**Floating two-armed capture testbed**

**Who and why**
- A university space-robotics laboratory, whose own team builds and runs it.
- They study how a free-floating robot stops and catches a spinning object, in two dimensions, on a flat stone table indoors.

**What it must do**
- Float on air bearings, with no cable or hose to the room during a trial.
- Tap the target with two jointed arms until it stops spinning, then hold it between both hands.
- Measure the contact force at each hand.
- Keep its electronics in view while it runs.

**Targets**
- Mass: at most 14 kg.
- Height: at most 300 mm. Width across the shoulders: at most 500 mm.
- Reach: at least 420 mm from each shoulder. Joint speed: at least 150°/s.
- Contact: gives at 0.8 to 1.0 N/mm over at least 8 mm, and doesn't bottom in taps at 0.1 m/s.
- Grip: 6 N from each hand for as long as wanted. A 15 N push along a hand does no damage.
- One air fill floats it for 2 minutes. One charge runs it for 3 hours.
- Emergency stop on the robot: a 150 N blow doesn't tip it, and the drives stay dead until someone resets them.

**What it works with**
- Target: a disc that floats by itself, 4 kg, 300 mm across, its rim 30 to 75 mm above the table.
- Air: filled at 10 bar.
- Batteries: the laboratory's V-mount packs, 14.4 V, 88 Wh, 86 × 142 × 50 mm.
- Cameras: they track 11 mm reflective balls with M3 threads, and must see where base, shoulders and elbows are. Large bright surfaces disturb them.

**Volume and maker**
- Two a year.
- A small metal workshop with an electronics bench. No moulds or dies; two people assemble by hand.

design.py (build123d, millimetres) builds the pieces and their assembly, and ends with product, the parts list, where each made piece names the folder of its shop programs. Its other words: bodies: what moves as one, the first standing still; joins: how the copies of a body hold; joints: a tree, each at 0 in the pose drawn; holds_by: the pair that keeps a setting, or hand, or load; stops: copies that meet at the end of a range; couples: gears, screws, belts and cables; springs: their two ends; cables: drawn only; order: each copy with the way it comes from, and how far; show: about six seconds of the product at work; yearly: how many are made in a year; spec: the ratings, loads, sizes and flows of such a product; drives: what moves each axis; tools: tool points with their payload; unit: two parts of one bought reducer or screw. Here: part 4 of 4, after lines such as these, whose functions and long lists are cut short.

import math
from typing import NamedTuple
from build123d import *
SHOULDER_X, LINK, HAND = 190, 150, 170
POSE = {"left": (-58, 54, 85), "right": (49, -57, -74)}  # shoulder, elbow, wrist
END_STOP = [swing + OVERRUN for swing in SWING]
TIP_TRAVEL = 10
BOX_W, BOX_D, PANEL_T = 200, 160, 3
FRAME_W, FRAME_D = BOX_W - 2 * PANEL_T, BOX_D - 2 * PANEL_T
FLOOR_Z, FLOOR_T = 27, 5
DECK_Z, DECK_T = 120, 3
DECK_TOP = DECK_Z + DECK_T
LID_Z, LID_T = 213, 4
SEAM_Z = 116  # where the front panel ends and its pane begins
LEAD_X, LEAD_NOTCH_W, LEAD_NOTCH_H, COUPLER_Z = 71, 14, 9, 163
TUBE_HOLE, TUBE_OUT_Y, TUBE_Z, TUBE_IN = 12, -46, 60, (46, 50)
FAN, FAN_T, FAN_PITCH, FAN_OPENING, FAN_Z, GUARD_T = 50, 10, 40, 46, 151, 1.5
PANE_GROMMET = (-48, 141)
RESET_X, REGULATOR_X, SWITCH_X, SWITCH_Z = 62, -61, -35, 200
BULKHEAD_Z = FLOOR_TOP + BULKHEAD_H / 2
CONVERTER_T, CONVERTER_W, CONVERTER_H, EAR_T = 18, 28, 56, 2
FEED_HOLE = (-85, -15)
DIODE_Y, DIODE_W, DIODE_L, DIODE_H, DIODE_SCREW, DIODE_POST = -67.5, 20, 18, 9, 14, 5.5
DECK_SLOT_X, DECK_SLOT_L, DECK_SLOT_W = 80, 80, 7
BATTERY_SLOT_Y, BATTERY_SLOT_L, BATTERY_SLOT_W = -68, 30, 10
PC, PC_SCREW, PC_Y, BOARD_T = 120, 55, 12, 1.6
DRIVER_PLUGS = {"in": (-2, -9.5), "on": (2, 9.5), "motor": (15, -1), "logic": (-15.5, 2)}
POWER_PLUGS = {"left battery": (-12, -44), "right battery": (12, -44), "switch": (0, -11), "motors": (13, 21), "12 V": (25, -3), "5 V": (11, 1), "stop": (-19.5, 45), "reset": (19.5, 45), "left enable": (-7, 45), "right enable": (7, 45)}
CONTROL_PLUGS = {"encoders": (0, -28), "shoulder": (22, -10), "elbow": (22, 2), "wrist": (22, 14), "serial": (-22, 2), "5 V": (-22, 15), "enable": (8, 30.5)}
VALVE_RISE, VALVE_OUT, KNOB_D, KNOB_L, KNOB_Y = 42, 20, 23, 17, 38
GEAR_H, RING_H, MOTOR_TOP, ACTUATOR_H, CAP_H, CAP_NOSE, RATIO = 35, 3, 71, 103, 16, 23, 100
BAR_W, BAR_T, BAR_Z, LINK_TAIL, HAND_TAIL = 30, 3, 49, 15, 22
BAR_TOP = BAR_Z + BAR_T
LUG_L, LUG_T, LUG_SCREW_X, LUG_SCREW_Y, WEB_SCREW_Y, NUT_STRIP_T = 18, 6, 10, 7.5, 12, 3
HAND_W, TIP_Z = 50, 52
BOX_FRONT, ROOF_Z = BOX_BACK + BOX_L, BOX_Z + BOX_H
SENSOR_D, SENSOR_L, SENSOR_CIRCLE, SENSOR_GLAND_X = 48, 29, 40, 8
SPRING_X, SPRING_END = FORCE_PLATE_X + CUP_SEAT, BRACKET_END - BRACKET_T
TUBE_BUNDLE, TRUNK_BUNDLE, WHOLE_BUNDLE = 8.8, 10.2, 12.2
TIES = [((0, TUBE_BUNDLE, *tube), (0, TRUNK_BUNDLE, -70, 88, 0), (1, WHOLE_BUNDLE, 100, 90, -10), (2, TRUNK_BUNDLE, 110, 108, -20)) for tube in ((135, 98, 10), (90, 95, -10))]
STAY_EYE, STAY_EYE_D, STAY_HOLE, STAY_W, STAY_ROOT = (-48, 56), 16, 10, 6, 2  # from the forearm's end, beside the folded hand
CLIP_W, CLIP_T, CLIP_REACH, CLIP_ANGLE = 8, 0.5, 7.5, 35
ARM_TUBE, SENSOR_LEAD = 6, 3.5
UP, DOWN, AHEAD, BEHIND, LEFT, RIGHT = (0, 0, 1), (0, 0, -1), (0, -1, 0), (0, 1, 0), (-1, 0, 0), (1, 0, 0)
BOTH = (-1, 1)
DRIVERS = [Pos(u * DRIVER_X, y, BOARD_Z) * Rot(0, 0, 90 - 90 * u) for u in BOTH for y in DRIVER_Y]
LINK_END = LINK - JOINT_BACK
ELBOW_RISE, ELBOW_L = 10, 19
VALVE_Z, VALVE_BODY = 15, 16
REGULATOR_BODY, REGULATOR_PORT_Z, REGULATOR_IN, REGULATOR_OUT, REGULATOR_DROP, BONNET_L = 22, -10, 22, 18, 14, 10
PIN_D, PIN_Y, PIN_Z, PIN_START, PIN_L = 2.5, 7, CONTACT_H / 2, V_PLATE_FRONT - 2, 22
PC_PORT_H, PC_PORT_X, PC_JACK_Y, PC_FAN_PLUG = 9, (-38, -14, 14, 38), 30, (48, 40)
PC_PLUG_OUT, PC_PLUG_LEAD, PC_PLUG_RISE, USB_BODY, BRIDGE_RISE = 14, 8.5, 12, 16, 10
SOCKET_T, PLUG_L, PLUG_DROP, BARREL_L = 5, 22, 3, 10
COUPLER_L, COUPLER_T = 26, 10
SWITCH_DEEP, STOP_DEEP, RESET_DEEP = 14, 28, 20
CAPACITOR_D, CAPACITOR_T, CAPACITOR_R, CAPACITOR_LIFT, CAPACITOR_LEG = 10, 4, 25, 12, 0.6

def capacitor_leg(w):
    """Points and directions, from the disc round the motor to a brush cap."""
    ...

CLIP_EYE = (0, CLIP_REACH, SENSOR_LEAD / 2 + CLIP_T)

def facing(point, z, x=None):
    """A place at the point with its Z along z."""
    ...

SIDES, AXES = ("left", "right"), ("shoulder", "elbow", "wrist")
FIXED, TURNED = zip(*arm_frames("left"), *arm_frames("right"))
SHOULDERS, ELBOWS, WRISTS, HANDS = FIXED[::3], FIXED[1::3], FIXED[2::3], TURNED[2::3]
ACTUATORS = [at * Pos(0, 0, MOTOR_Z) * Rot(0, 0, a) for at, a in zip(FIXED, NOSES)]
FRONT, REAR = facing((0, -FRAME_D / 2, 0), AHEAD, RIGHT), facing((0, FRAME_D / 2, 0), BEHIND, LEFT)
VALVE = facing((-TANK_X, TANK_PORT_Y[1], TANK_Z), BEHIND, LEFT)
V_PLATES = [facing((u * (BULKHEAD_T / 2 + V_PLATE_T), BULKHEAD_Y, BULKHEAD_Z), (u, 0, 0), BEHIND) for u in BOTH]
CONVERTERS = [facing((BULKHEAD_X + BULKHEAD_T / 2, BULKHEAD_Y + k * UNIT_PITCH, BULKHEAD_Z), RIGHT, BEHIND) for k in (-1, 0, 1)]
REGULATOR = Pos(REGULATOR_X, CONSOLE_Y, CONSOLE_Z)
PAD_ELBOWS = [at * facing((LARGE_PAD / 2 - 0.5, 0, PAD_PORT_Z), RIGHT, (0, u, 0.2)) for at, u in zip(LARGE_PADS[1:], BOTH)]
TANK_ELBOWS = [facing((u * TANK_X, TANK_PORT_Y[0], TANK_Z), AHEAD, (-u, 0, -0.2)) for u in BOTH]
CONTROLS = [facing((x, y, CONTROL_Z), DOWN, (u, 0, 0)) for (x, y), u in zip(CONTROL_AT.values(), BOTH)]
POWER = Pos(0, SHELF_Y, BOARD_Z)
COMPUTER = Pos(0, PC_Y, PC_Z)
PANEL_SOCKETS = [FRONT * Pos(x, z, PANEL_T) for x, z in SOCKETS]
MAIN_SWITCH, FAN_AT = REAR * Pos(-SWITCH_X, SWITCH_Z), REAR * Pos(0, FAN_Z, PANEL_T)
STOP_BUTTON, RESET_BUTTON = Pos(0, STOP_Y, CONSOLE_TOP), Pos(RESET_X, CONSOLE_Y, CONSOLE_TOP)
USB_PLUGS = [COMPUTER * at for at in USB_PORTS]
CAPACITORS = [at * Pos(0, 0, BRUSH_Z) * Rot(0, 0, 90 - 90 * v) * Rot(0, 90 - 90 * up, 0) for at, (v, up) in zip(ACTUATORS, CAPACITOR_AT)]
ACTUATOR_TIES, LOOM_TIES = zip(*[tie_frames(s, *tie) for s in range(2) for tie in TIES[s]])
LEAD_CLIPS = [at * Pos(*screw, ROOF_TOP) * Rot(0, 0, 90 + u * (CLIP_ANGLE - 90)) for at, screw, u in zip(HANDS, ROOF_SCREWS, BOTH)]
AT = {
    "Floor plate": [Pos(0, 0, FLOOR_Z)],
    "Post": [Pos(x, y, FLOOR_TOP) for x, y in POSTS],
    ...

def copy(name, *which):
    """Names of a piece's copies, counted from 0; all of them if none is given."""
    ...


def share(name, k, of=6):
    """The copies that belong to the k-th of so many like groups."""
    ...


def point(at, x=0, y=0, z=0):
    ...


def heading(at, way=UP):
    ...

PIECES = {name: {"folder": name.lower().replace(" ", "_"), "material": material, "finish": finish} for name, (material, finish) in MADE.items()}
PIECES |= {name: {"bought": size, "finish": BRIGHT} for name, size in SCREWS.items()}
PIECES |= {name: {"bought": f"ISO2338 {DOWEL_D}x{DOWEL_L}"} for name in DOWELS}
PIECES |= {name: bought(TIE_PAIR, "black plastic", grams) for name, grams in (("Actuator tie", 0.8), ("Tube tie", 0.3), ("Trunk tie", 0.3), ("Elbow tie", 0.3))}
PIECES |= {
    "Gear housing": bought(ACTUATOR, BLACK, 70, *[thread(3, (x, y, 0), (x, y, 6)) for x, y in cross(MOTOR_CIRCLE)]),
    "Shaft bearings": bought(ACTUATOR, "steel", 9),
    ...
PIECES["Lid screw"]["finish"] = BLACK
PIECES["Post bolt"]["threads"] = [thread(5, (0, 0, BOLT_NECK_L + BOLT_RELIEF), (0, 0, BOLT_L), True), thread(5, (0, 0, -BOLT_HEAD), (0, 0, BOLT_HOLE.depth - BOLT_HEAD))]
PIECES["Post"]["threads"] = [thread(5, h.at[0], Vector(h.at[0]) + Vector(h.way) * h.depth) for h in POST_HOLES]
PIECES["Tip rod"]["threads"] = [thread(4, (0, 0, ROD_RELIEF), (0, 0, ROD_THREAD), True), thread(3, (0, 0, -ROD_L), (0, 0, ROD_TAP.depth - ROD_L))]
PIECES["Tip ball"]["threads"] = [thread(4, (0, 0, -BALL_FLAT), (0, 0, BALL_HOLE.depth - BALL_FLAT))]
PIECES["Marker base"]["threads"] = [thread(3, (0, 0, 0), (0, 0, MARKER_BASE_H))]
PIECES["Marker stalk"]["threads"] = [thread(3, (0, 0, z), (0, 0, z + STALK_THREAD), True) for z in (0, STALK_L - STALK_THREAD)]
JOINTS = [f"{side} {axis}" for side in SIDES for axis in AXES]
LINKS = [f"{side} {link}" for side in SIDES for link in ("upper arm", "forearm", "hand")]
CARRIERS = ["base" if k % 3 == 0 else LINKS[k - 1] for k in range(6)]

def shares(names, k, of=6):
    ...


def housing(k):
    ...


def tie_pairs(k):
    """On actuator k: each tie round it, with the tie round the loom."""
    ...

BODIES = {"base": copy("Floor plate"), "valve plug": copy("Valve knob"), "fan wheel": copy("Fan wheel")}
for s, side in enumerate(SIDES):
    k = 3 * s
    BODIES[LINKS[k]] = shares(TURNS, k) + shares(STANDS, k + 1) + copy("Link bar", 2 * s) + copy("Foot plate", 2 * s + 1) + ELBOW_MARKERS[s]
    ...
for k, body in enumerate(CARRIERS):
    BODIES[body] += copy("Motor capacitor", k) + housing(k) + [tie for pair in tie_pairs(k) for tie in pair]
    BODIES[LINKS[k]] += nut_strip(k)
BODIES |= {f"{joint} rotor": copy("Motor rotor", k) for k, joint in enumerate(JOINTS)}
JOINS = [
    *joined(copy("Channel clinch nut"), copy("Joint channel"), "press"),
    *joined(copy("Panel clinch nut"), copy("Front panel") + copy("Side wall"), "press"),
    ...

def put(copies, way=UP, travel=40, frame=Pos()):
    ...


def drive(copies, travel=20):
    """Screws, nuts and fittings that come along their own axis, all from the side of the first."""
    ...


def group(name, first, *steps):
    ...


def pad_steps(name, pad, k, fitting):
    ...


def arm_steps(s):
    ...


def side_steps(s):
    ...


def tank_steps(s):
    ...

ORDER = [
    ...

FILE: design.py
    put(copy("Motor converter") + copy("Computer converter") + copy("Logic converter"), RIGHT), drive(copy("Unit screw")),
    group("manifold", copy("Manifold"), drive(copy("Arm fitting", 0)), drive(copy("Arm fitting", 1)), drive(copy("Line fitting")[:4])), put(["@manifold"], DOWN), drive(copy("Manifold screw")),
    put(copy("Post"), UP, 100), drive(copy("Post screw")), put(copy("Post bolt"), DOWN),
    *[step for k in range(2) for step in pad_steps(f"{SIDES[k]} front pad", shares(("Small pad", "Small pad face", "Front ball stud"), k, 2), k, copy("Small pad fitting", k))],
    *pad_steps("rear pad", copy("Large pad", 0) + copy("Large pad face", 0) + copy("Rear ball stud"), 2, copy("Line fitting", 4)),
    put(copy("Slot nut"), UP, 190),
    group("deck", copy("Deck"), put(copy("Standoff")[:4], DOWN, 15), put(copy("Battery slot guard") + copy("Deck slot guard"), UP, 15)), put(["@deck"], UP, 110), drive(copy("Deck screw")),
    put(copy("Computer") + copy("Computer cooler") + copy("Radio card"), UP, 100), drive(copy("Board screw")[:4]), drive(copy("USB plug") + copy("Serial adapter")), drive(copy("Jack plug"), 12), put(copy("Pillar")),
    group("shelf", copy("Shelf"), put(copy("Standoff")[4:], DOWN, 15)), put(["@shelf"], UP, 80), drive(copy("Shelf screw")),
    put(copy("Driver board") + copy("Power board"), UP, 60), drive(copy("Board screw")[4:-8]),
    *side_steps(0), *side_steps(1), put(copy("Side pane"), UP, 100),
    group("front panel", copy("Front panel"), drive(share("Panel clinch nut", 0, 3), 10), drive(copy("Outrigger dowel"), 10)), put(["@front panel"], AHEAD),
    group("front pane", copy("Front pane"), *[put(shares((f"{kind} socket", f"{kind} plug"), s, 2), AHEAD) for kind in ("Panel", "Sensor") for s in range(2)], drive(copy("Panel nut")[:4]), put(copy("Motor coupler"), AHEAD)),
    put(["@front pane"], AHEAD), drive(copy("Front screw")),
    put(copy("Left outrigger") + copy("Right outrigger"), AHEAD), drive(copy("Outrigger screw")),
    group("console", copy("Console"), put(copy("Stop button") + copy("Reset button")), drive(copy("Stop button nut") + copy("Panel nut", 4), 30), put(copy("Filter regulator"), DOWN), drive(copy("Regulator nut"), 30)),
    group("rear pane", copy("Rear pane"), drive(copy("Pane grommet")), drive(copy("Fan screw"), 25), put(copy("Fan frame") + copy("Fan wheel"), BEHIND), put(copy("Fan guard"), BEHIND), drive(copy("Fan nut")),
          put(copy("Main switch"), AHEAD), put(["@console"], BEHIND), drive(copy("Panel nut", 5), 30)),
    put(["@rear pane"], BEHIND), drive(copy("Console screw")),
    *arm_steps(0), *arm_steps(1), *tank_steps(0), *tank_steps(1),
    group("lid", copy("Lid"), put(copy("Spacer"), DOWN), drive(copy("Spacer screw")), put(copy("Control board"), DOWN), drive(copy("Board screw")[-8:])), put(["@lid"]), drive(copy("Lid screw")),
    put(copy("Marker block")), put(copy("Marker base")), put(copy("Marker stalk") + copy("Marker stud")), put(copy("Marker ball")),
    *[put(copy("Motor capacitor", k), BEHIND, 30, at) for k, at in enumerate(CAPACITORS)],
    put(copy("Stay grommet"), UP, 15), *[{"put": pair, "in_place": "tied"} for k in range(6) for pair in tie_pairs(k)],
    *[step for s, side in enumerate(SIDES) for step in (group(f"{side} pack", copy("Battery", s), put(copy("Pull loop", s), BEHIND)), put([f"@{side} pack"], BEHIND, 200))],
    group("rear panel", copy("Rear panel"), put(copy("Battery pad"), AHEAD)), put(["@rear panel"], BEHIND, 60), drive(copy("Thumb screw")),
]

# ---------------------------------------------------------------- cables and tubes
WHITE, DARK, GREY, RED, ORANGE, AIR_BLUE = "#ecebe4 plastic", "black rubber", "#a9a8a0 plastic", "#c0281e plastic", "#f0601e plastic", "#2f86d8 plastic"
MOTOR_COLOURS = ("#c8502a plastic", "#d8b040 plastic", "#3a62a8 plastic")
RIBBON_COLOURS, RIBBON_FACE = ("#2f8a5a plastic", "#d8b040 plastic", RED), Vector(-0.5, -1, 0.3)
LINE_TUBE, TRUNK, ENCODER_LEAD, HEAVY, TWIN, SIGNAL, BRUSH_LEAD = 4, 6, 4, 3, 2.5, 2, 1.2
CORE = 2  # one core of AWG 18
LOW_LANE, HIGH_LANE = 184, 188
COIL_R, COIL_Z = 30, ((153, 146, 118), (109, 111, 108))  # the trunk's spare turn round each shoulder
INLINE_D, INLINE_L = 8, 14  # each encoder unplugs from the trunk
BAND_W, BAND_T, BAND_BLUE = 8, 1, "#1f2fb0 plastic"
STRANDS = {  # outward and upward in each bundle
    TUBE_BUNDLE: {"air": (0.7, -1.2), "wrist": (-2.3, 1.9), "elbow": (0, 3)},
    TRUNK_BUNDLE: {"trunk": (-1.8, 0.6), "sensor": (1.2, -3.1), "wrist": (1.2, 3.6)},
    WHOLE_BUNDLE: {"air": (3, 0), "trunk": (-3, 0), "sensor": (0, -3.7), "wrist": (0, 3.1), "elbow": (2.3, 4.2)},
}
# From tie to tie a loom crosses one joint, in a free bow about 200 long: enough for either end stop, and too little to reach the table.
# The ties lift it over the elbow's motor plate, and their slopes keep the forearm's bow out of the hand's way
# Each bow's stations: bundle; along its link, outward and up; direction.
TUBE_BOW = (((TUBE_BUNDLE, (40, 2, 129), (0.7, -0.8, 1)), (TUBE_BUNDLE, (81, -18, 151), (1, 0.1, 0)), (TUBE_BUNDLE, (116, 7, 127), (0.4, 0.9, -1))),
            ((TUBE_BUNDLE, (48, -30, 96), (1, -1, 0)), (WHOLE_BUNDLE, (95, -43, 91), (1, 0.5, -0.2)), (WHOLE_BUNDLE, (119, -6, 90), (0.4, 1, 0.1))))
TRUNK_BOW = (((TRUNK_BUNDLE, (39, -48, 109), (1, -0.1, 0.3)), (TRUNK_BUNDLE, (96, -21, 104), (0.9, 1, -0.5))),
             ((TRUNK_BUNDLE, (36, -48, 94), (1, -0.3, 0.2)), *TUBE_BOW[1][1:]))
FOREARM_BOW = ((TRUNK_BUNDLE, (16, 47, 63), (1, 0.1, -0.2)), (TRUNK_BUNDLE, (79, 29, 85), (1, -0.4, 0.8)))
# The air tube leaves the loom at the elbow and drops through the stay. From there to the pad it doesn't flex, and lies 7 above the table and 4 below the hand.
ABOVE_STAY = (((0, 49, 102, (1, 0.8, 0.5)), (44, 61, 98, (0.9, 0, -1))), ((-3, 53, 96, (0.8, 1, 0.4)), (40, 67, 96, (1, -0.2, -0.7))))
BELOW_STAY = ((82, 54, 13, (1, -0.1, -0.3)), (122, 49, 11, (1, -0.2, 0.1)))
WRIST_LOOP = (43, 9, 78, (0, -1, -0.1))


def via(p, way=None, frame=Pos(), body="base"):
    return [body, Vector(point(frame, *p)), way and Vector(heading(frame, way))]


def lead(d, finish, *stops):
    """Where a stop gives no direction, the cable bends evenly through it."""
    def way(k):
        before, after = stops[k][1] - stops[k - 1][1], stops[k + 1][1] - stops[k][1]
        return before.normalized() * after.length + after.normalized() * before.length

    return {"d": d, "finish": finish, "through": [[body, [round(v, 2) for v in p], [round(v, 3) for v in (given or way(k)).normalized()]] for k, (body, p, given) in enumerate(stops)]}


def backward(stops):
    return [[body, p, way and -way] for body, p, way in stops[::-1]]


def plug(board, where, high, shift=(0, 0)):
    """Straight out of a board's plug, to so high above the board."""
    return [via((where[0] + shift[0], where[1] + shift[1], BOARD_T + z), UP, board) for z in (0, high)]


def span(start, end, z, *between):
    """From one upright stub to another, along a lane at height z."""
    a, b = start[-1][1], end[-1][1]
    marks = [Vector(a.X, a.Y, z), *[Vector(x, y, z) for x, y in between], Vector(b.X, b.Y, z)]
    out, into = (marks[1] - marks[0]).normalized(), (marks[-1] - marks[-2]).normalized()
    lane = [via(marks[0] + out * abs(z - a.Z), tuple(out)), *[via(p) for p in marks[1:-1]], via(marks[-1] - into * abs(z - b.Z), tuple(into))]
    return start + lane + backward(end)


def sleeve(stop, d, length, finish):
    body, p, way = stop
    return lead(d, finish, *[[body, p + way.normalized() * v * length / 2, way] for v in BOTH])


def ribbon(*stops):
    """Three coloured cores side by side."""
    middle = [(body, Vector(p), Vector(way)) for body, p, way in lead(SIGNAL, RED, *stops)["through"]]
    return [lead(SIGNAL, finish, *[[body, p + way.cross(RIBBON_FACE).normalized() * n * SIGNAL, way] for body, p, way in middle]) for n, finish in enumerate(RIBBON_COLOURS, -1)]


def converter_stub(k, along, top):
    """Up from converter k, through the deck and past the shelf."""
    return [via((DECK_SLOT_X + 1.2, CONVERTERS[k].position.Y + along, z), UP) for z in (BULKHEAD_Z + CONVERTER_H / 2, top)]


def switch_end(x):
    return via((x, 0, -SWITCH_DEEP), UP, MAIN_SWITCH)


def through_pane(x, z):
    return via((PANE_GROMMET[0] - x, PANE_GROMMET[1] + z, PANEL_T / 2), DOWN, REAR)


def pc_plug(at):
    return via((0, PC_PLUG_RISE, PC_PLUG_LEAD), AHEAD, at)


def supply_cables():
    power = lambda name, high, shift=(0, 0): plug(POWER, POWER_PLUGS[name], high, shift)
    cables = []
    for pole, finish in zip(BOTH, (DARK, RED)):
        for u, side in zip(BOTH, SIDES):
            x = u * (DIODE_POST - 1.7 * pole)
            start = [via((PIN_START, PIN_Y * pole, PIN_Z), LEFT, V_PLATES[u > 0])]
            z = start[0][1].Z
            if pole > 0:
                diode_in, diode_out = (via((u * DIODE_POST, v * DIODE_POST, DIODE_H), (0, 0, -v), AT["Diode module"][0]) for v in (1, -1))
                cables.append(lead(HEAVY, finish, *start, via((17 * u, -71, z - 12), (-u * 0.6, 0, -1)), diode_in))
                start = [diode_out, via((x, DIODE_Y - DIODE_POST, 90), UP)]
            else:
                start.append(via((17 * u, -71, z + 12), (-u * 0.6, 0, 1)))
            cables.append(lead(HEAVY, finish, *start, via((x, BATTERY_SLOT_Y, DECK_Z), UP), via((x, BATTERY_SLOT_Y + 2, 150), (0, 0.1, 1)),
                               via((12 * u + 2.5 * pole, -58, 180), (0, 0.4, 1)), via((12 * u + 2.5 * pole, -47, 188), BEHIND), *backward(power(f"{side} battery", 14.5, (2.5 * pole, 0)))))
        cables.append(lead(HEAVY, RED, *power("switch", 25, (0, 3.6 * pole)), via((2 * pole - 2, 12, SWITCH_Z + 2), BEHIND), via((2 * pole - 8, 34, SWITCH_Z + 1)), via((2 * pole - 26, 47 + 2 * pole, SWITCH_Z)), switch_end(-3 * pole)))
        cables.append(lead(HEAVY, finish, *span(power("motors", 22, (0, -2.85 * pole)), converter_stub(2, 3.5 - 1.7 * pole, 177), HIGH_LANE + 5)))
        feed = lambda k: plug(DRIVERS[k], DRIVER_PLUGS["in"], 12, (-2 * pole, 0))
        cables.append(lead(CORE, finish, *span(converter_stub(2, -10 + 1.1 * pole, 174), feed(3), LOW_LANE, (77 + pole, 0))))
        cables.append(lead(CORE, finish, *span(converter_stub(2, -4 + 1.1 * pole, 174), feed(2), LOW_LANE, (20, 58 + pole), (-20, 59 + pole))))
        for a, b in ((3, 4), (4, 5), (2, 1), (1, 0)):
            start, end = plug(DRIVERS[a], DRIVER_PLUGS["on"], 11, (2 * pole, 0)), feed(b)
            over = (start[1][1] + end[1][1]) / 2 + Vector(0, 0, 6.3)
            cables.append(lead(CORE, finish, *start, via(over), *backward(end)))
    stop, reset = (via((0, 0, -deep), DOWN, at) for at, deep in ((STOP_BUTTON, STOP_DEEP), (RESET_BUTTON, RESET_DEEP)))
    return cables + [
        lead(TWIN, RED, stop, via((14, 117, 139), (1, -0.3, 0)), via((41, 101, 141)), through_pane(-1.4, 1), via((44, 70, 152), UP), via((38, 68, 176)), via((10, 64, HIGH_LANE + 2), LEFT), via((-12, 57, 185)), *backward(power("stop", 13))),
        lead(SIGNAL, GREY, reset, via((56, 98, 145)), through_pane(1.6, 1.2), via((48, 70, 152), UP), via((43, 66, 172)), via((27, 59, 183)), *backward(power("reset", 13))),
        *[lead(BRUSH_LEAD, finish, via((-FAN / 2, -15, FAN_T / 2 + w), LEFT, FAN_AT), via((38, 88 + w, 137)), through_pane(-w, -1.8), via((PC_FAN_PLUG[0] + w, PC_Y + PC_FAN_PLUG[1] + 10, 144), AHEAD),
               via((PC_FAN_PLUG[0] + w, PC_FAN_PLUG[1], BOARD_T + 6), DOWN, COMPUTER)) for w, finish in ((-0.7, DARK), (0.7, RED))],
        lead(HEAVY, GREY, *span(power("12 V", 17), converter_stub(1, -4, 174), HIGH_LANE + 1)),
        lead(TWIN, GREY, *span(power("5 V", 14), converter_stub(0, 6, 174), LOW_LANE)),
        lead(HEAVY, GREY, *converter_stub(1, 2, DECK_TOP), pc_plug(AT["Jack plug"][0])),
    ]


def signal_cables(s):
    u, side = 2 * s - 1, SIDES[s]
    control = lambda name: plug(CONTROLS[s], CONTROL_PLUGS[name], 6)
    inner = lambda k: via((0, 0, -BARREL_L), UP, PANEL_SOCKETS[2 * s + k])
    serial = ([via((-12, -6, HIGH_LANE - 3), (0.6, -1, 0)), via((20, -28, HIGH_LANE - 4)), via((22, -52, 176)), pc_plug(USB_PLUGS[2])],
              [via((23, 13, HIGH_LANE - 1), AHEAD), via((34, -48, 193)), via((22, -71, 185), (-1, -0.1, -0.45)), via((-10, -73.5, 169), (-1, 0, -0.45)), via((-18, -67, 160)), pc_plug(USB_PLUGS[1])])[s]
    encoders = ([via((-39, -36, HIGH_LANE - 1), AHEAD)], [via((43, 44, HIGH_LANE - 1), AHEAD)])[s]
    return [
        *[lead(SIGNAL, GREY, *span(control(axis), plug(driver_of(s, a), DRIVER_PLUGS["logic"], 8), LOW_LANE + a)) for a, axis in enumerate(AXES)],
        lead(SIGNAL, GREY, *span(control("enable"), plug(POWER, POWER_PLUGS[f"{side} enable"], 12), LOW_LANE - 2)),
        lead(TWIN, GREY, *span(converter_stub(0, -2 - 2 * s, 176), control("5 V"), LOW_LANE + 2)),
        *ribbon(*control("serial"), *serial),
        lead(TWIN, MOTOR_COLOURS[1], *control("encoders"), *encoders, inner(0)),
        lead(HEAVY, WHITE, *backward([inner(1)]), pc_plug(USB_PLUGS[3 * s])),
    ]


def driver_of(s, axis):
    return DRIVERS[5 - axis if s else axis]


def brush_leads(k):
    """The two cores of a motor's lead part at the capacitor, and follow its legs to the brushes."""
    return [lead(BRUSH_LEAD, finish, *[via(p, way, CAPACITORS[k], CARRIERS[k]) for p, way in capacitor_leg(w)]) for w, finish in zip(BOTH, (DARK, WHITE))]


def arm_cables(s):
    u, k = 2 * s - 1, 3 * s

    def rider(frame, body):
        """Stops by their distance along the link, outward from it, and above the table."""
        return lambda x, out, z, way=None: via((x, u * out, z), way and (way[0], u * way[1], way[2]), frame, body)

    def box(out, y, z, way=None):
        return via((u * out, y, z), way and (u * way[0], *way[1:]))

    def station(body, bundle, at, way):
        """The stop of each strand in a bundle, and of its middle."""
        frame = facing(at, way, Vector(UP).cross(Vector(way)))
        return {name: via((u * out, up, 0), UP, frame, body) for name, (out, up) in {"middle": (0, 0), **STRANDS[bundle]}.items()}

    def bow(link, stations):
        return [station(body, bundle, at, way) for bundle, p, d in stations for body, at, way in [link(*p, d)]]

    def loom(strand, *stations):
        return [stops[strand] for stops in stations]

    def panel_plug(n):
        return via((0, -PLUG_DROP, PLUG_L), UP, PANEL_SOCKETS[2 * s + n])

    def nose(n, way):
        return via((CAP_NOSE, 0, ACTUATOR_H - CAP_H / 2), (way, 0, -0.3 * way), ACTUATORS[k + n], CARRIERS[k + n])

    def motor_end(n, way=UP):
        return via(point(CAPACITORS[k + n], 0, CAPACITOR_R, CAPACITOR_LIFT), heading(FIXED[k + n], way), body=CARRIERS[k + n])

    shoulder, elbow, wrist = (rider(FIXED[k + n], CARRIERS[k + n]) for n in range(3))
    upper, forearm, hand = (rider(TURNED[k + n], LINKS[k + n]) for n in range(3))
    tube_tie, trunk_tie, elbow_tie, wrist_tie = (station(CARRIERS[k + n], bundle, at.position, heading(at)) for (n, bundle, *_), at in zip(TIES[s], LOOM_TIES[4 * s:]))
    tube_bow, trunk_bow, forearm_bow = bow(upper, TUBE_BOW[s]), bow(upper, TRUNK_BOW[s]), bow(forearm, FOREARM_BOW)
    gathered = bow(shoulder, [(TUBE_BUNDLE, *(((-45, -14, 88), (0.9, 1, 0.4)), ((-40, 10, 94), (1, 0.8, 0.4)))[s])])
    outer, inner, on = [*gathered, tube_tie, *tube_bow, elbow_tie], [trunk_tie, *trunk_bow, elbow_tie], [*forearm_bow, wrist_tie]
    stay = [forearm(LINK_END + STAY_EYE[0], STAY_EYE[1], z, DOWN) for z in (BAR_Z + 2, BAR_Z - NUT_STRIP_T - 2)]
    clip = [via((v * u * CLIP_W / 2, *CLIP_EYE[1:]), (u, 0, 0), LEAD_CLIPS[s], LINKS[k + 2]) for v in BOTH]
    coil = [shoulder(COIL_R * c, COIL_R * o, z) for (c, o), z in zip(((1, 0), (0, 1), (-1, 0)), COIL_Z[s])]
    branch, splice = shoulder(*((20, -75, 146), (-4, -75, 120))[s], (0.35, 1, -0.05)), wrist(-12, -31, 138, (-1, -0.1, 0.5))
    joint = elbow(*((6, 37, 150, (0.4, -0.2, -1)), (24, 42, 166, (1, 0, -0.1)))[s])
    coupler = lambda n, end: box(LEAD_X + 3 * (n - 1), -BOX_D / 2 - COUPLER_T / 2, COUPLER_Z + end * COUPLER_L / 2, DOWN)
    outward = lambda n: [coupler(n, -1), *([box(92 + 2 * n, -106, 118 + 2.5 * n), box(140 + 2 * n, -91 - 3 * n, 90)], [box(94 + 2 * n, -104, 128 + 2.5 * n), box(150 + 2 * n, -102 - 3 * n, 108 - n)])[s]]
    cables = [
        lead(ARM_TUBE, ORANGE, via((0, 0, 17), UP, AT["Arm fitting"][s]), box(76, TUBE_OUT_Y, 40, (0.1, 0, 1)), box(FRAME_W / 2, TUBE_OUT_Y, TUBE_Z, RIGHT), box(*((144, -68, 70), (160, -66, 70))[s]),
             *loom("air", *outer), *[forearm(*p) for p in ABOVE_STAY[s]], *stay, *[forearm(*p) for p in BELOW_STAY], via((ELBOW_L, 0, ELBOW_RISE), LEFT, PAD_ELBOWS[s], LINKS[k + 1])),
        lead(TRUNK, WHITE, panel_plug(0), shoulder(*((-16, -133, 170), (-17, -134, 164))[s]), branch, *coil, *loom("trunk", *inner, *on), wrist(28, 10, 106, (0.7, -1, 0.4)), wrist(23, -26, 124, (-1, -0.7, 0.5)), splice),
        lead(ENCODER_LEAD, DARK, nose(0, 1), shoulder(*((8, -42, 163), (6, -44, 158))[s]), *backward([branch])),
        lead(ENCODER_LEAD, DARK, nose(1, 1), joint),
        lead(ENCODER_LEAD, (DARK, GREY)[s], joint, forearm(*((-1, 35), (-6, 40))[s], 102, (0.2, 0.1, -1)), forearm_bow[0]["trunk"]),
        lead(ENCODER_LEAD, DARK, splice, wrist(-34, 0, 151), wrist(-2, 36, 158), wrist(41, 19, 166, (0.1, -1, 0.3)), nose(2, -1)),
        lead(SENSOR_LEAD, WHITE, panel_plug(1), *[shoulder(*p) for p in (((-6, -134, 134), (-8, -62, 92)), ((-4, -136, 128), (-10, -62, 90)))[s]], *loom("sensor", *inner, *on),
             wrist(*WRIST_LOOP), *clip, hand(70, 27, 86, (0.7, 0.8, -0.1)), hand(79, 43, 68, (0.2, 0, -1)), hand(BOX_FRONT + SENSOR_GLAND_X, SENSOR_D / 2 + 3, TIP_Z, (0.3, -1, 0))),
        lead(TWIN, MOTOR_COLOURS[0], *outward(0), *([shoulder(-42, -12, 112)], [shoulder(-12, -30, 122), shoulder(26, -22, 136)])[s], motor_end(0)),
        lead(TWIN, MOTOR_COLOURS[1], *outward(1), *loom("elbow", *outer), elbow(22, 20, 103), motor_end(1)),
        lead(TWIN, MOTOR_COLOURS[2], *outward(2), *loom("wrist", *outer, *on), wrist(9, 29, 119, (0.2, 0, 1)), motor_end(2, (-1, -0.3 * u, 0.5))),
    ]
    for n, finish in enumerate(MOTOR_COLOURS):
        start, x = plug(driver_of(s, n), DRIVER_PLUGS["motor"], 10), LEAD_X + 3 * (n - 1)
        cables.append(lead(TWIN, finish, *start, box(x, start[0][1].Y - 10, LOW_LANE - 1, AHEAD), box(x, -FRAME_D / 2 - 1, LID_Z - 4.5, AHEAD), box(x, -BOX_D / 2 - 8, LID_Z - 15, DOWN), coupler(n, 1)))
    band, d = tube_bow[s]["middle"], TUBE_BOW[s][s][0] + 2 * BAND_T
    cables += [sleeve(band, d, BAND_W, BAND_BLUE), sleeve(forearm_bow[0]["middle"], WHOLE_BUNDLE + 2 * BAND_T, BAND_W, BAND_BLUE)]
    if SIDES[s] == "right":
        cables.append(sleeve([band[0], band[1] - band[2] * BAND_W, band[2]], d, BAND_W, DARK))
    cables += [sleeve(stop, INLINE_D, INLINE_L, finish) for stop, finish in ((branch, WHITE), (joint, DARK), (splice, WHITE))]
    return cables + [wire for n in range(3) for wire in brush_leads(k + n)]


def air_lines():
    mouth = lambda name, k, way: via((0, 0, 14), way, AT[name][k])
    inlet, outlet = via((-REGULATOR_IN, 0, REGULATOR_PORT_Z), RIGHT, REGULATOR), via((REGULATOR_OUT, 0, REGULATOR_PORT_Z - REGULATOR_DROP), DOWN, REGULATOR)
    return [
        lead(ARM_TUBE, AIR_BLUE, via((ELBOW_L, 0, ELBOW_RISE), RIGHT, TANK_ELBOWS[0]), *[via((u * 60, -BOX_D / 2 - 6, SEAM_Z), RIGHT) for u in BOTH], via((ELBOW_L, 0, ELBOW_RISE), LEFT, TANK_ELBOWS[1])),
        # valve, regulator, manifold and the base's three pads
        lead(LINE_TUBE, AIR_BLUE, via((-VALVE_OUT, VALVE_RISE, VALVE_Z), LEFT, VALVE), via((-119, 130, 154), DOWN), via((-117, 129, 136), (0.2, -0.2, -1)), via((-105, 115, 122)), via((-100, 101, 146), UP), inlet),
        lead(LINE_TUBE, AIR_BLUE, outlet, via((-60, 93, 134), (-1, -0.4, 0)), via((-90, 90, 136), LEFT), via((-104, 84, 120), DOWN), via((-108, 72, 84)), via((-118, 58, 60)), via((-FRAME_W / 2, *TUBE_IN), RIGHT),
             via((FEED_HOLE[0] + 4, 28, 50), AHEAD), via((FEED_HOLE[0] + 2, 0, 48)), via((*FEED_HOLE, FLOOR_Z + 1), DOWN), via((-72, -8, 13)), via((-40, -1, 19)), mouth("Line fitting", 0, DOWN)),
        lead(LINE_TUBE, AIR_BLUE, mouth("Line fitting", 1, UP), via((-24, -4, 12), LEFT), via((-47, -31, 7), (-0.6, -1, 0)), mouth("Small pad fitting", 0, DOWN)),
        lead(LINE_TUBE, AIR_BLUE, mouth("Line fitting", 2, UP), mouth("Line fitting", 4, DOWN)),
        lead(LINE_TUBE, AIR_BLUE, mouth("Line fitting", 3, UP), via((39, -4, 17), RIGHT), via((54, -22, 10), AHEAD), mouth("Small pad fitting", 1, DOWN)),
    ]


# Supply
#   14.4 V  two 88 Wh packs, each through a 20 A ideal diode; one 15 A fuse for both, then the main switch; 3 A in use, 14 A for moments
#   24 V    motor converter, 7 A, fed through the relay; two chains of three driver boards, 3.3 A each, on AWG 18 cores and VH plugs that bear the whole 7 A
#   12 V    computer converter, 5 A, behind a 5 A fuse: the computer, which gives the force sensors 5 V, 0.2 A each, and the fan 12 V, 0.1 A
#   5 V     logic converter, 3 A, behind a 2 A fuse: both control boards, 0.7 A each with their three encoders, which lie behind a 0.75 A fuse
# Plugs: each job has a keyed type of its own, and its name beside the socket
#   power board    packs XT30, main switch XT60, motor converter Mega-Fit, computer converter Micro-Fit, logic converter MicroClasp, stop XH 3, enable XH 4, reset PicoBlade
#   control board  5 V PH 2, drivers PH 3, serial ZH 3, enable XH 4, encoders PHD 18; it is programmed on bare pads
#   driver board   24 V VH 2, motor XH 2, logic PH 3
# Each arm
#   motors        one driver board each (DRV8871, limited to 1.1 A, with a 2 A fuse and a clamp for braking); twin lead through the notch, the coupler and the loom to both brushes. No brakes.
#   drivers       both bridge inputs from the control board's shoulder, elbow and wrist plugs; either way they chop between drive and brake
#   encoders      A, B and index: black leads into the white trunk, upper panel connector, encoder plug of the control board
#   force sensor  thin white cable, lower panel connector, USB port of the computer
#   control board TX, RX and ground through its serial adapter to a USB port of the computer, and the same lead tells it whether the drives have power
# Fan             a red and a black core through the rear pane to the computer's header
# Stop button     red lead, in the coil loop, behind a 0.5 A fuse: it drops the relay, and all six drivers lose their 24 V
# Reset button    grey lead: only it closes the relay again, once the stop is released and both controllers hold their joints where they stand
# Air             fill valve, right tank, link tube, left tank, hand valve at 10 bar; filter regulator on the console, manifold and five pads at 4.1 bar
CABLES = supply_cables() + air_lines() + [cable for s in range(2) for cable in signal_cables(s) + arm_cables(s)]


def joint_range(k):
    return [u * END_STOP[k % 3] - POSE[SIDES[k // 3]][k % 3] for u in BOTH]


def pose(left, right):
    """Joint values that bring the arms to these angles."""
    return {joint: angle - drawn for joint, angle, drawn in zip(JOINTS, left + right, POSE["left"] + POSE["right"])}


product = {
    "name": "Air-floating dual-arm space robot testbed",
    "yearly": 2,
    "pieces": PIECES,
    "bodies": BODIES,
    "joins": JOINS,
    # Each range ends at hard stops. The controller halts OVERRUN short of them, and also keeps the arms off the base and each other.
    # Homing, from arms that point roughly ahead: each joint in turn creeps outward onto its stop, at 10 degrees a second and under 1 N m, takes the first index pulse on the way back, and straightens.
    # The way from stop to index is stored when the robot is built. If it is 0.3 degrees off, or an elbow or wrist misses its other stop by as much, or the cameras see a shoulder elsewhere, the drives drop out.
    "joints": [
        *[{"name": name, "type": "hinge", "on": CARRIERS[k], "moves": LINKS[k], "at": point(FIXED[k], z=BAR_TOP), "axis": UP, "range": joint_range(k)} for k, name in enumerate(JOINTS)],
        *[{"name": f"{name} rotor", "type": "hinge", "on": CARRIERS[k], "moves": f"{name} rotor", "at": point(ACTUATORS[k], z=GEAR_H), "axis": UP} for k, name in enumerate(JOINTS)],
        *[{"name": f"{side} tip", "type": "slide", "on": f"{side} hand", "moves": f"{side} tip", "at": point(at, HAND, 0, TIP_Z), "axis": heading(at, LEFT), "range": [0, TIP_TRAVEL]} for side, at in zip(SIDES, HANDS)],
        {"name": "fan", "type": "hinge", "on": "base", "moves": "fan wheel", "at": point(FAN_AT), "axis": BEHIND},
        # Open as drawn and shut at 90; the valve's own end stops aren't drawn
        {"name": "air valve", "type": "hinge", "on": "base", "moves": "valve plug", "at": point(VALVE, 0, VALVE_RISE, VALVE_Z), "axis": BEHIND, "holds_by": ["Hand valve-1", "Valve knob-1"]},
    ],
    "stops": [
        *[{"joint": name, "at": at, "between": copy("Pivot", k) + housing(k)} for k, name in enumerate(JOINTS) for at in joint_range(k)],
        *[{"joint": f"{side} tip", "at": at, "between": copy(piece, s) + copy(stop, s)} for s, side in enumerate(SIDES) for at, piece, stop in ((0, "Stop screw", "Spring cup"), (TIP_TRAVEL, "Tip rod", "Spring cup"))],
    ],

    "couples": [{"follows": f"{name} rotor", "drive": name, "ratio": -RATIO, "between": shares(("Motor rotor", "Flexspline"), k), "unit": True} for k, name in enumerate(JOINTS)],
    "drives": [{"joint": name, "by": shares(("Motor stator", "Motor rotor"), k), "rated": 2.0, "peak": 3.5, "speed": 180, "brake": False} for k, name in enumerate(JOINTS)],
    "springs": [{"copy": f"Tip spring-{s + 1}", "from": [f"{side} hand", point(at, SPRING_X, 0, TIP_Z)], "to": [f"{side} tip", point(at, SPRING_END, 0, TIP_Z)]} for s, (side, at) in enumerate(zip(SIDES, HANDS))],
    # The target floats on its own pads: the arms lift nothing.
    "tools": [{"on": f"Tip ball-{s + 1}", "at": point(at, HAND, 0, TIP_Z), "payload_kg": 0} for s, at in enumerate(HANDS)],
    "cables": CABLES,
    "order": ORDER,
    "show": [
        {"move": pose((-80, 15, 30), (80, -15, -30)), "seconds": 1.4},
        {"move": pose((-45, 35, 100), (70, -40, -100)), "seconds": 1.2},
        {"move": {"left tip": 8}, "seconds": 0.2}, {"move": {"left tip": 0}, "seconds": 0.2},
        {"move": pose((-70, 40, 100), (45, -35, -100)), "seconds": 1},
        {"move": {"right tip": 8}, "seconds": 0.2}, {"move": {"right tip": 0}, "seconds": 0.2},
        {"move": pose((-40, 45, 85), (40, -45, -85)), "seconds": 1},
        {"move": {"left tip": 6, "right tip": 6}, "seconds": 0.3},
        {"move": {**pose(POSE["left"], POSE["right"]), "left tip": 0, "right tip": 0}, "seconds": 0.8},
    ],
    "spec": {
        "grams": 12320, "volts": 14.4,
        "loads": [{"joint": JOINTS[0], "newton_metres": 3.5}, {"on": "Tip ball-1", "newtons": 15, "way": heading(HANDS[0], LEFT)},  # joints and hands are alike; a shoulder that is pushed harder than its peak gives way
                  {"on": "Stop button-1", "newtons": 150, "way": DOWN}],
        "flows": [{"of": "air", "bar": 10, "in": point(TANK_ELBOWS[0], 5, 0, ELBOW_RISE), "out": point(VALVE, 5 - VALVE_OUT, VALVE_RISE, VALVE_Z), "open": {"air valve": 0}, "shut": {"air valve": 90}, "bore": 2}],
    },
}
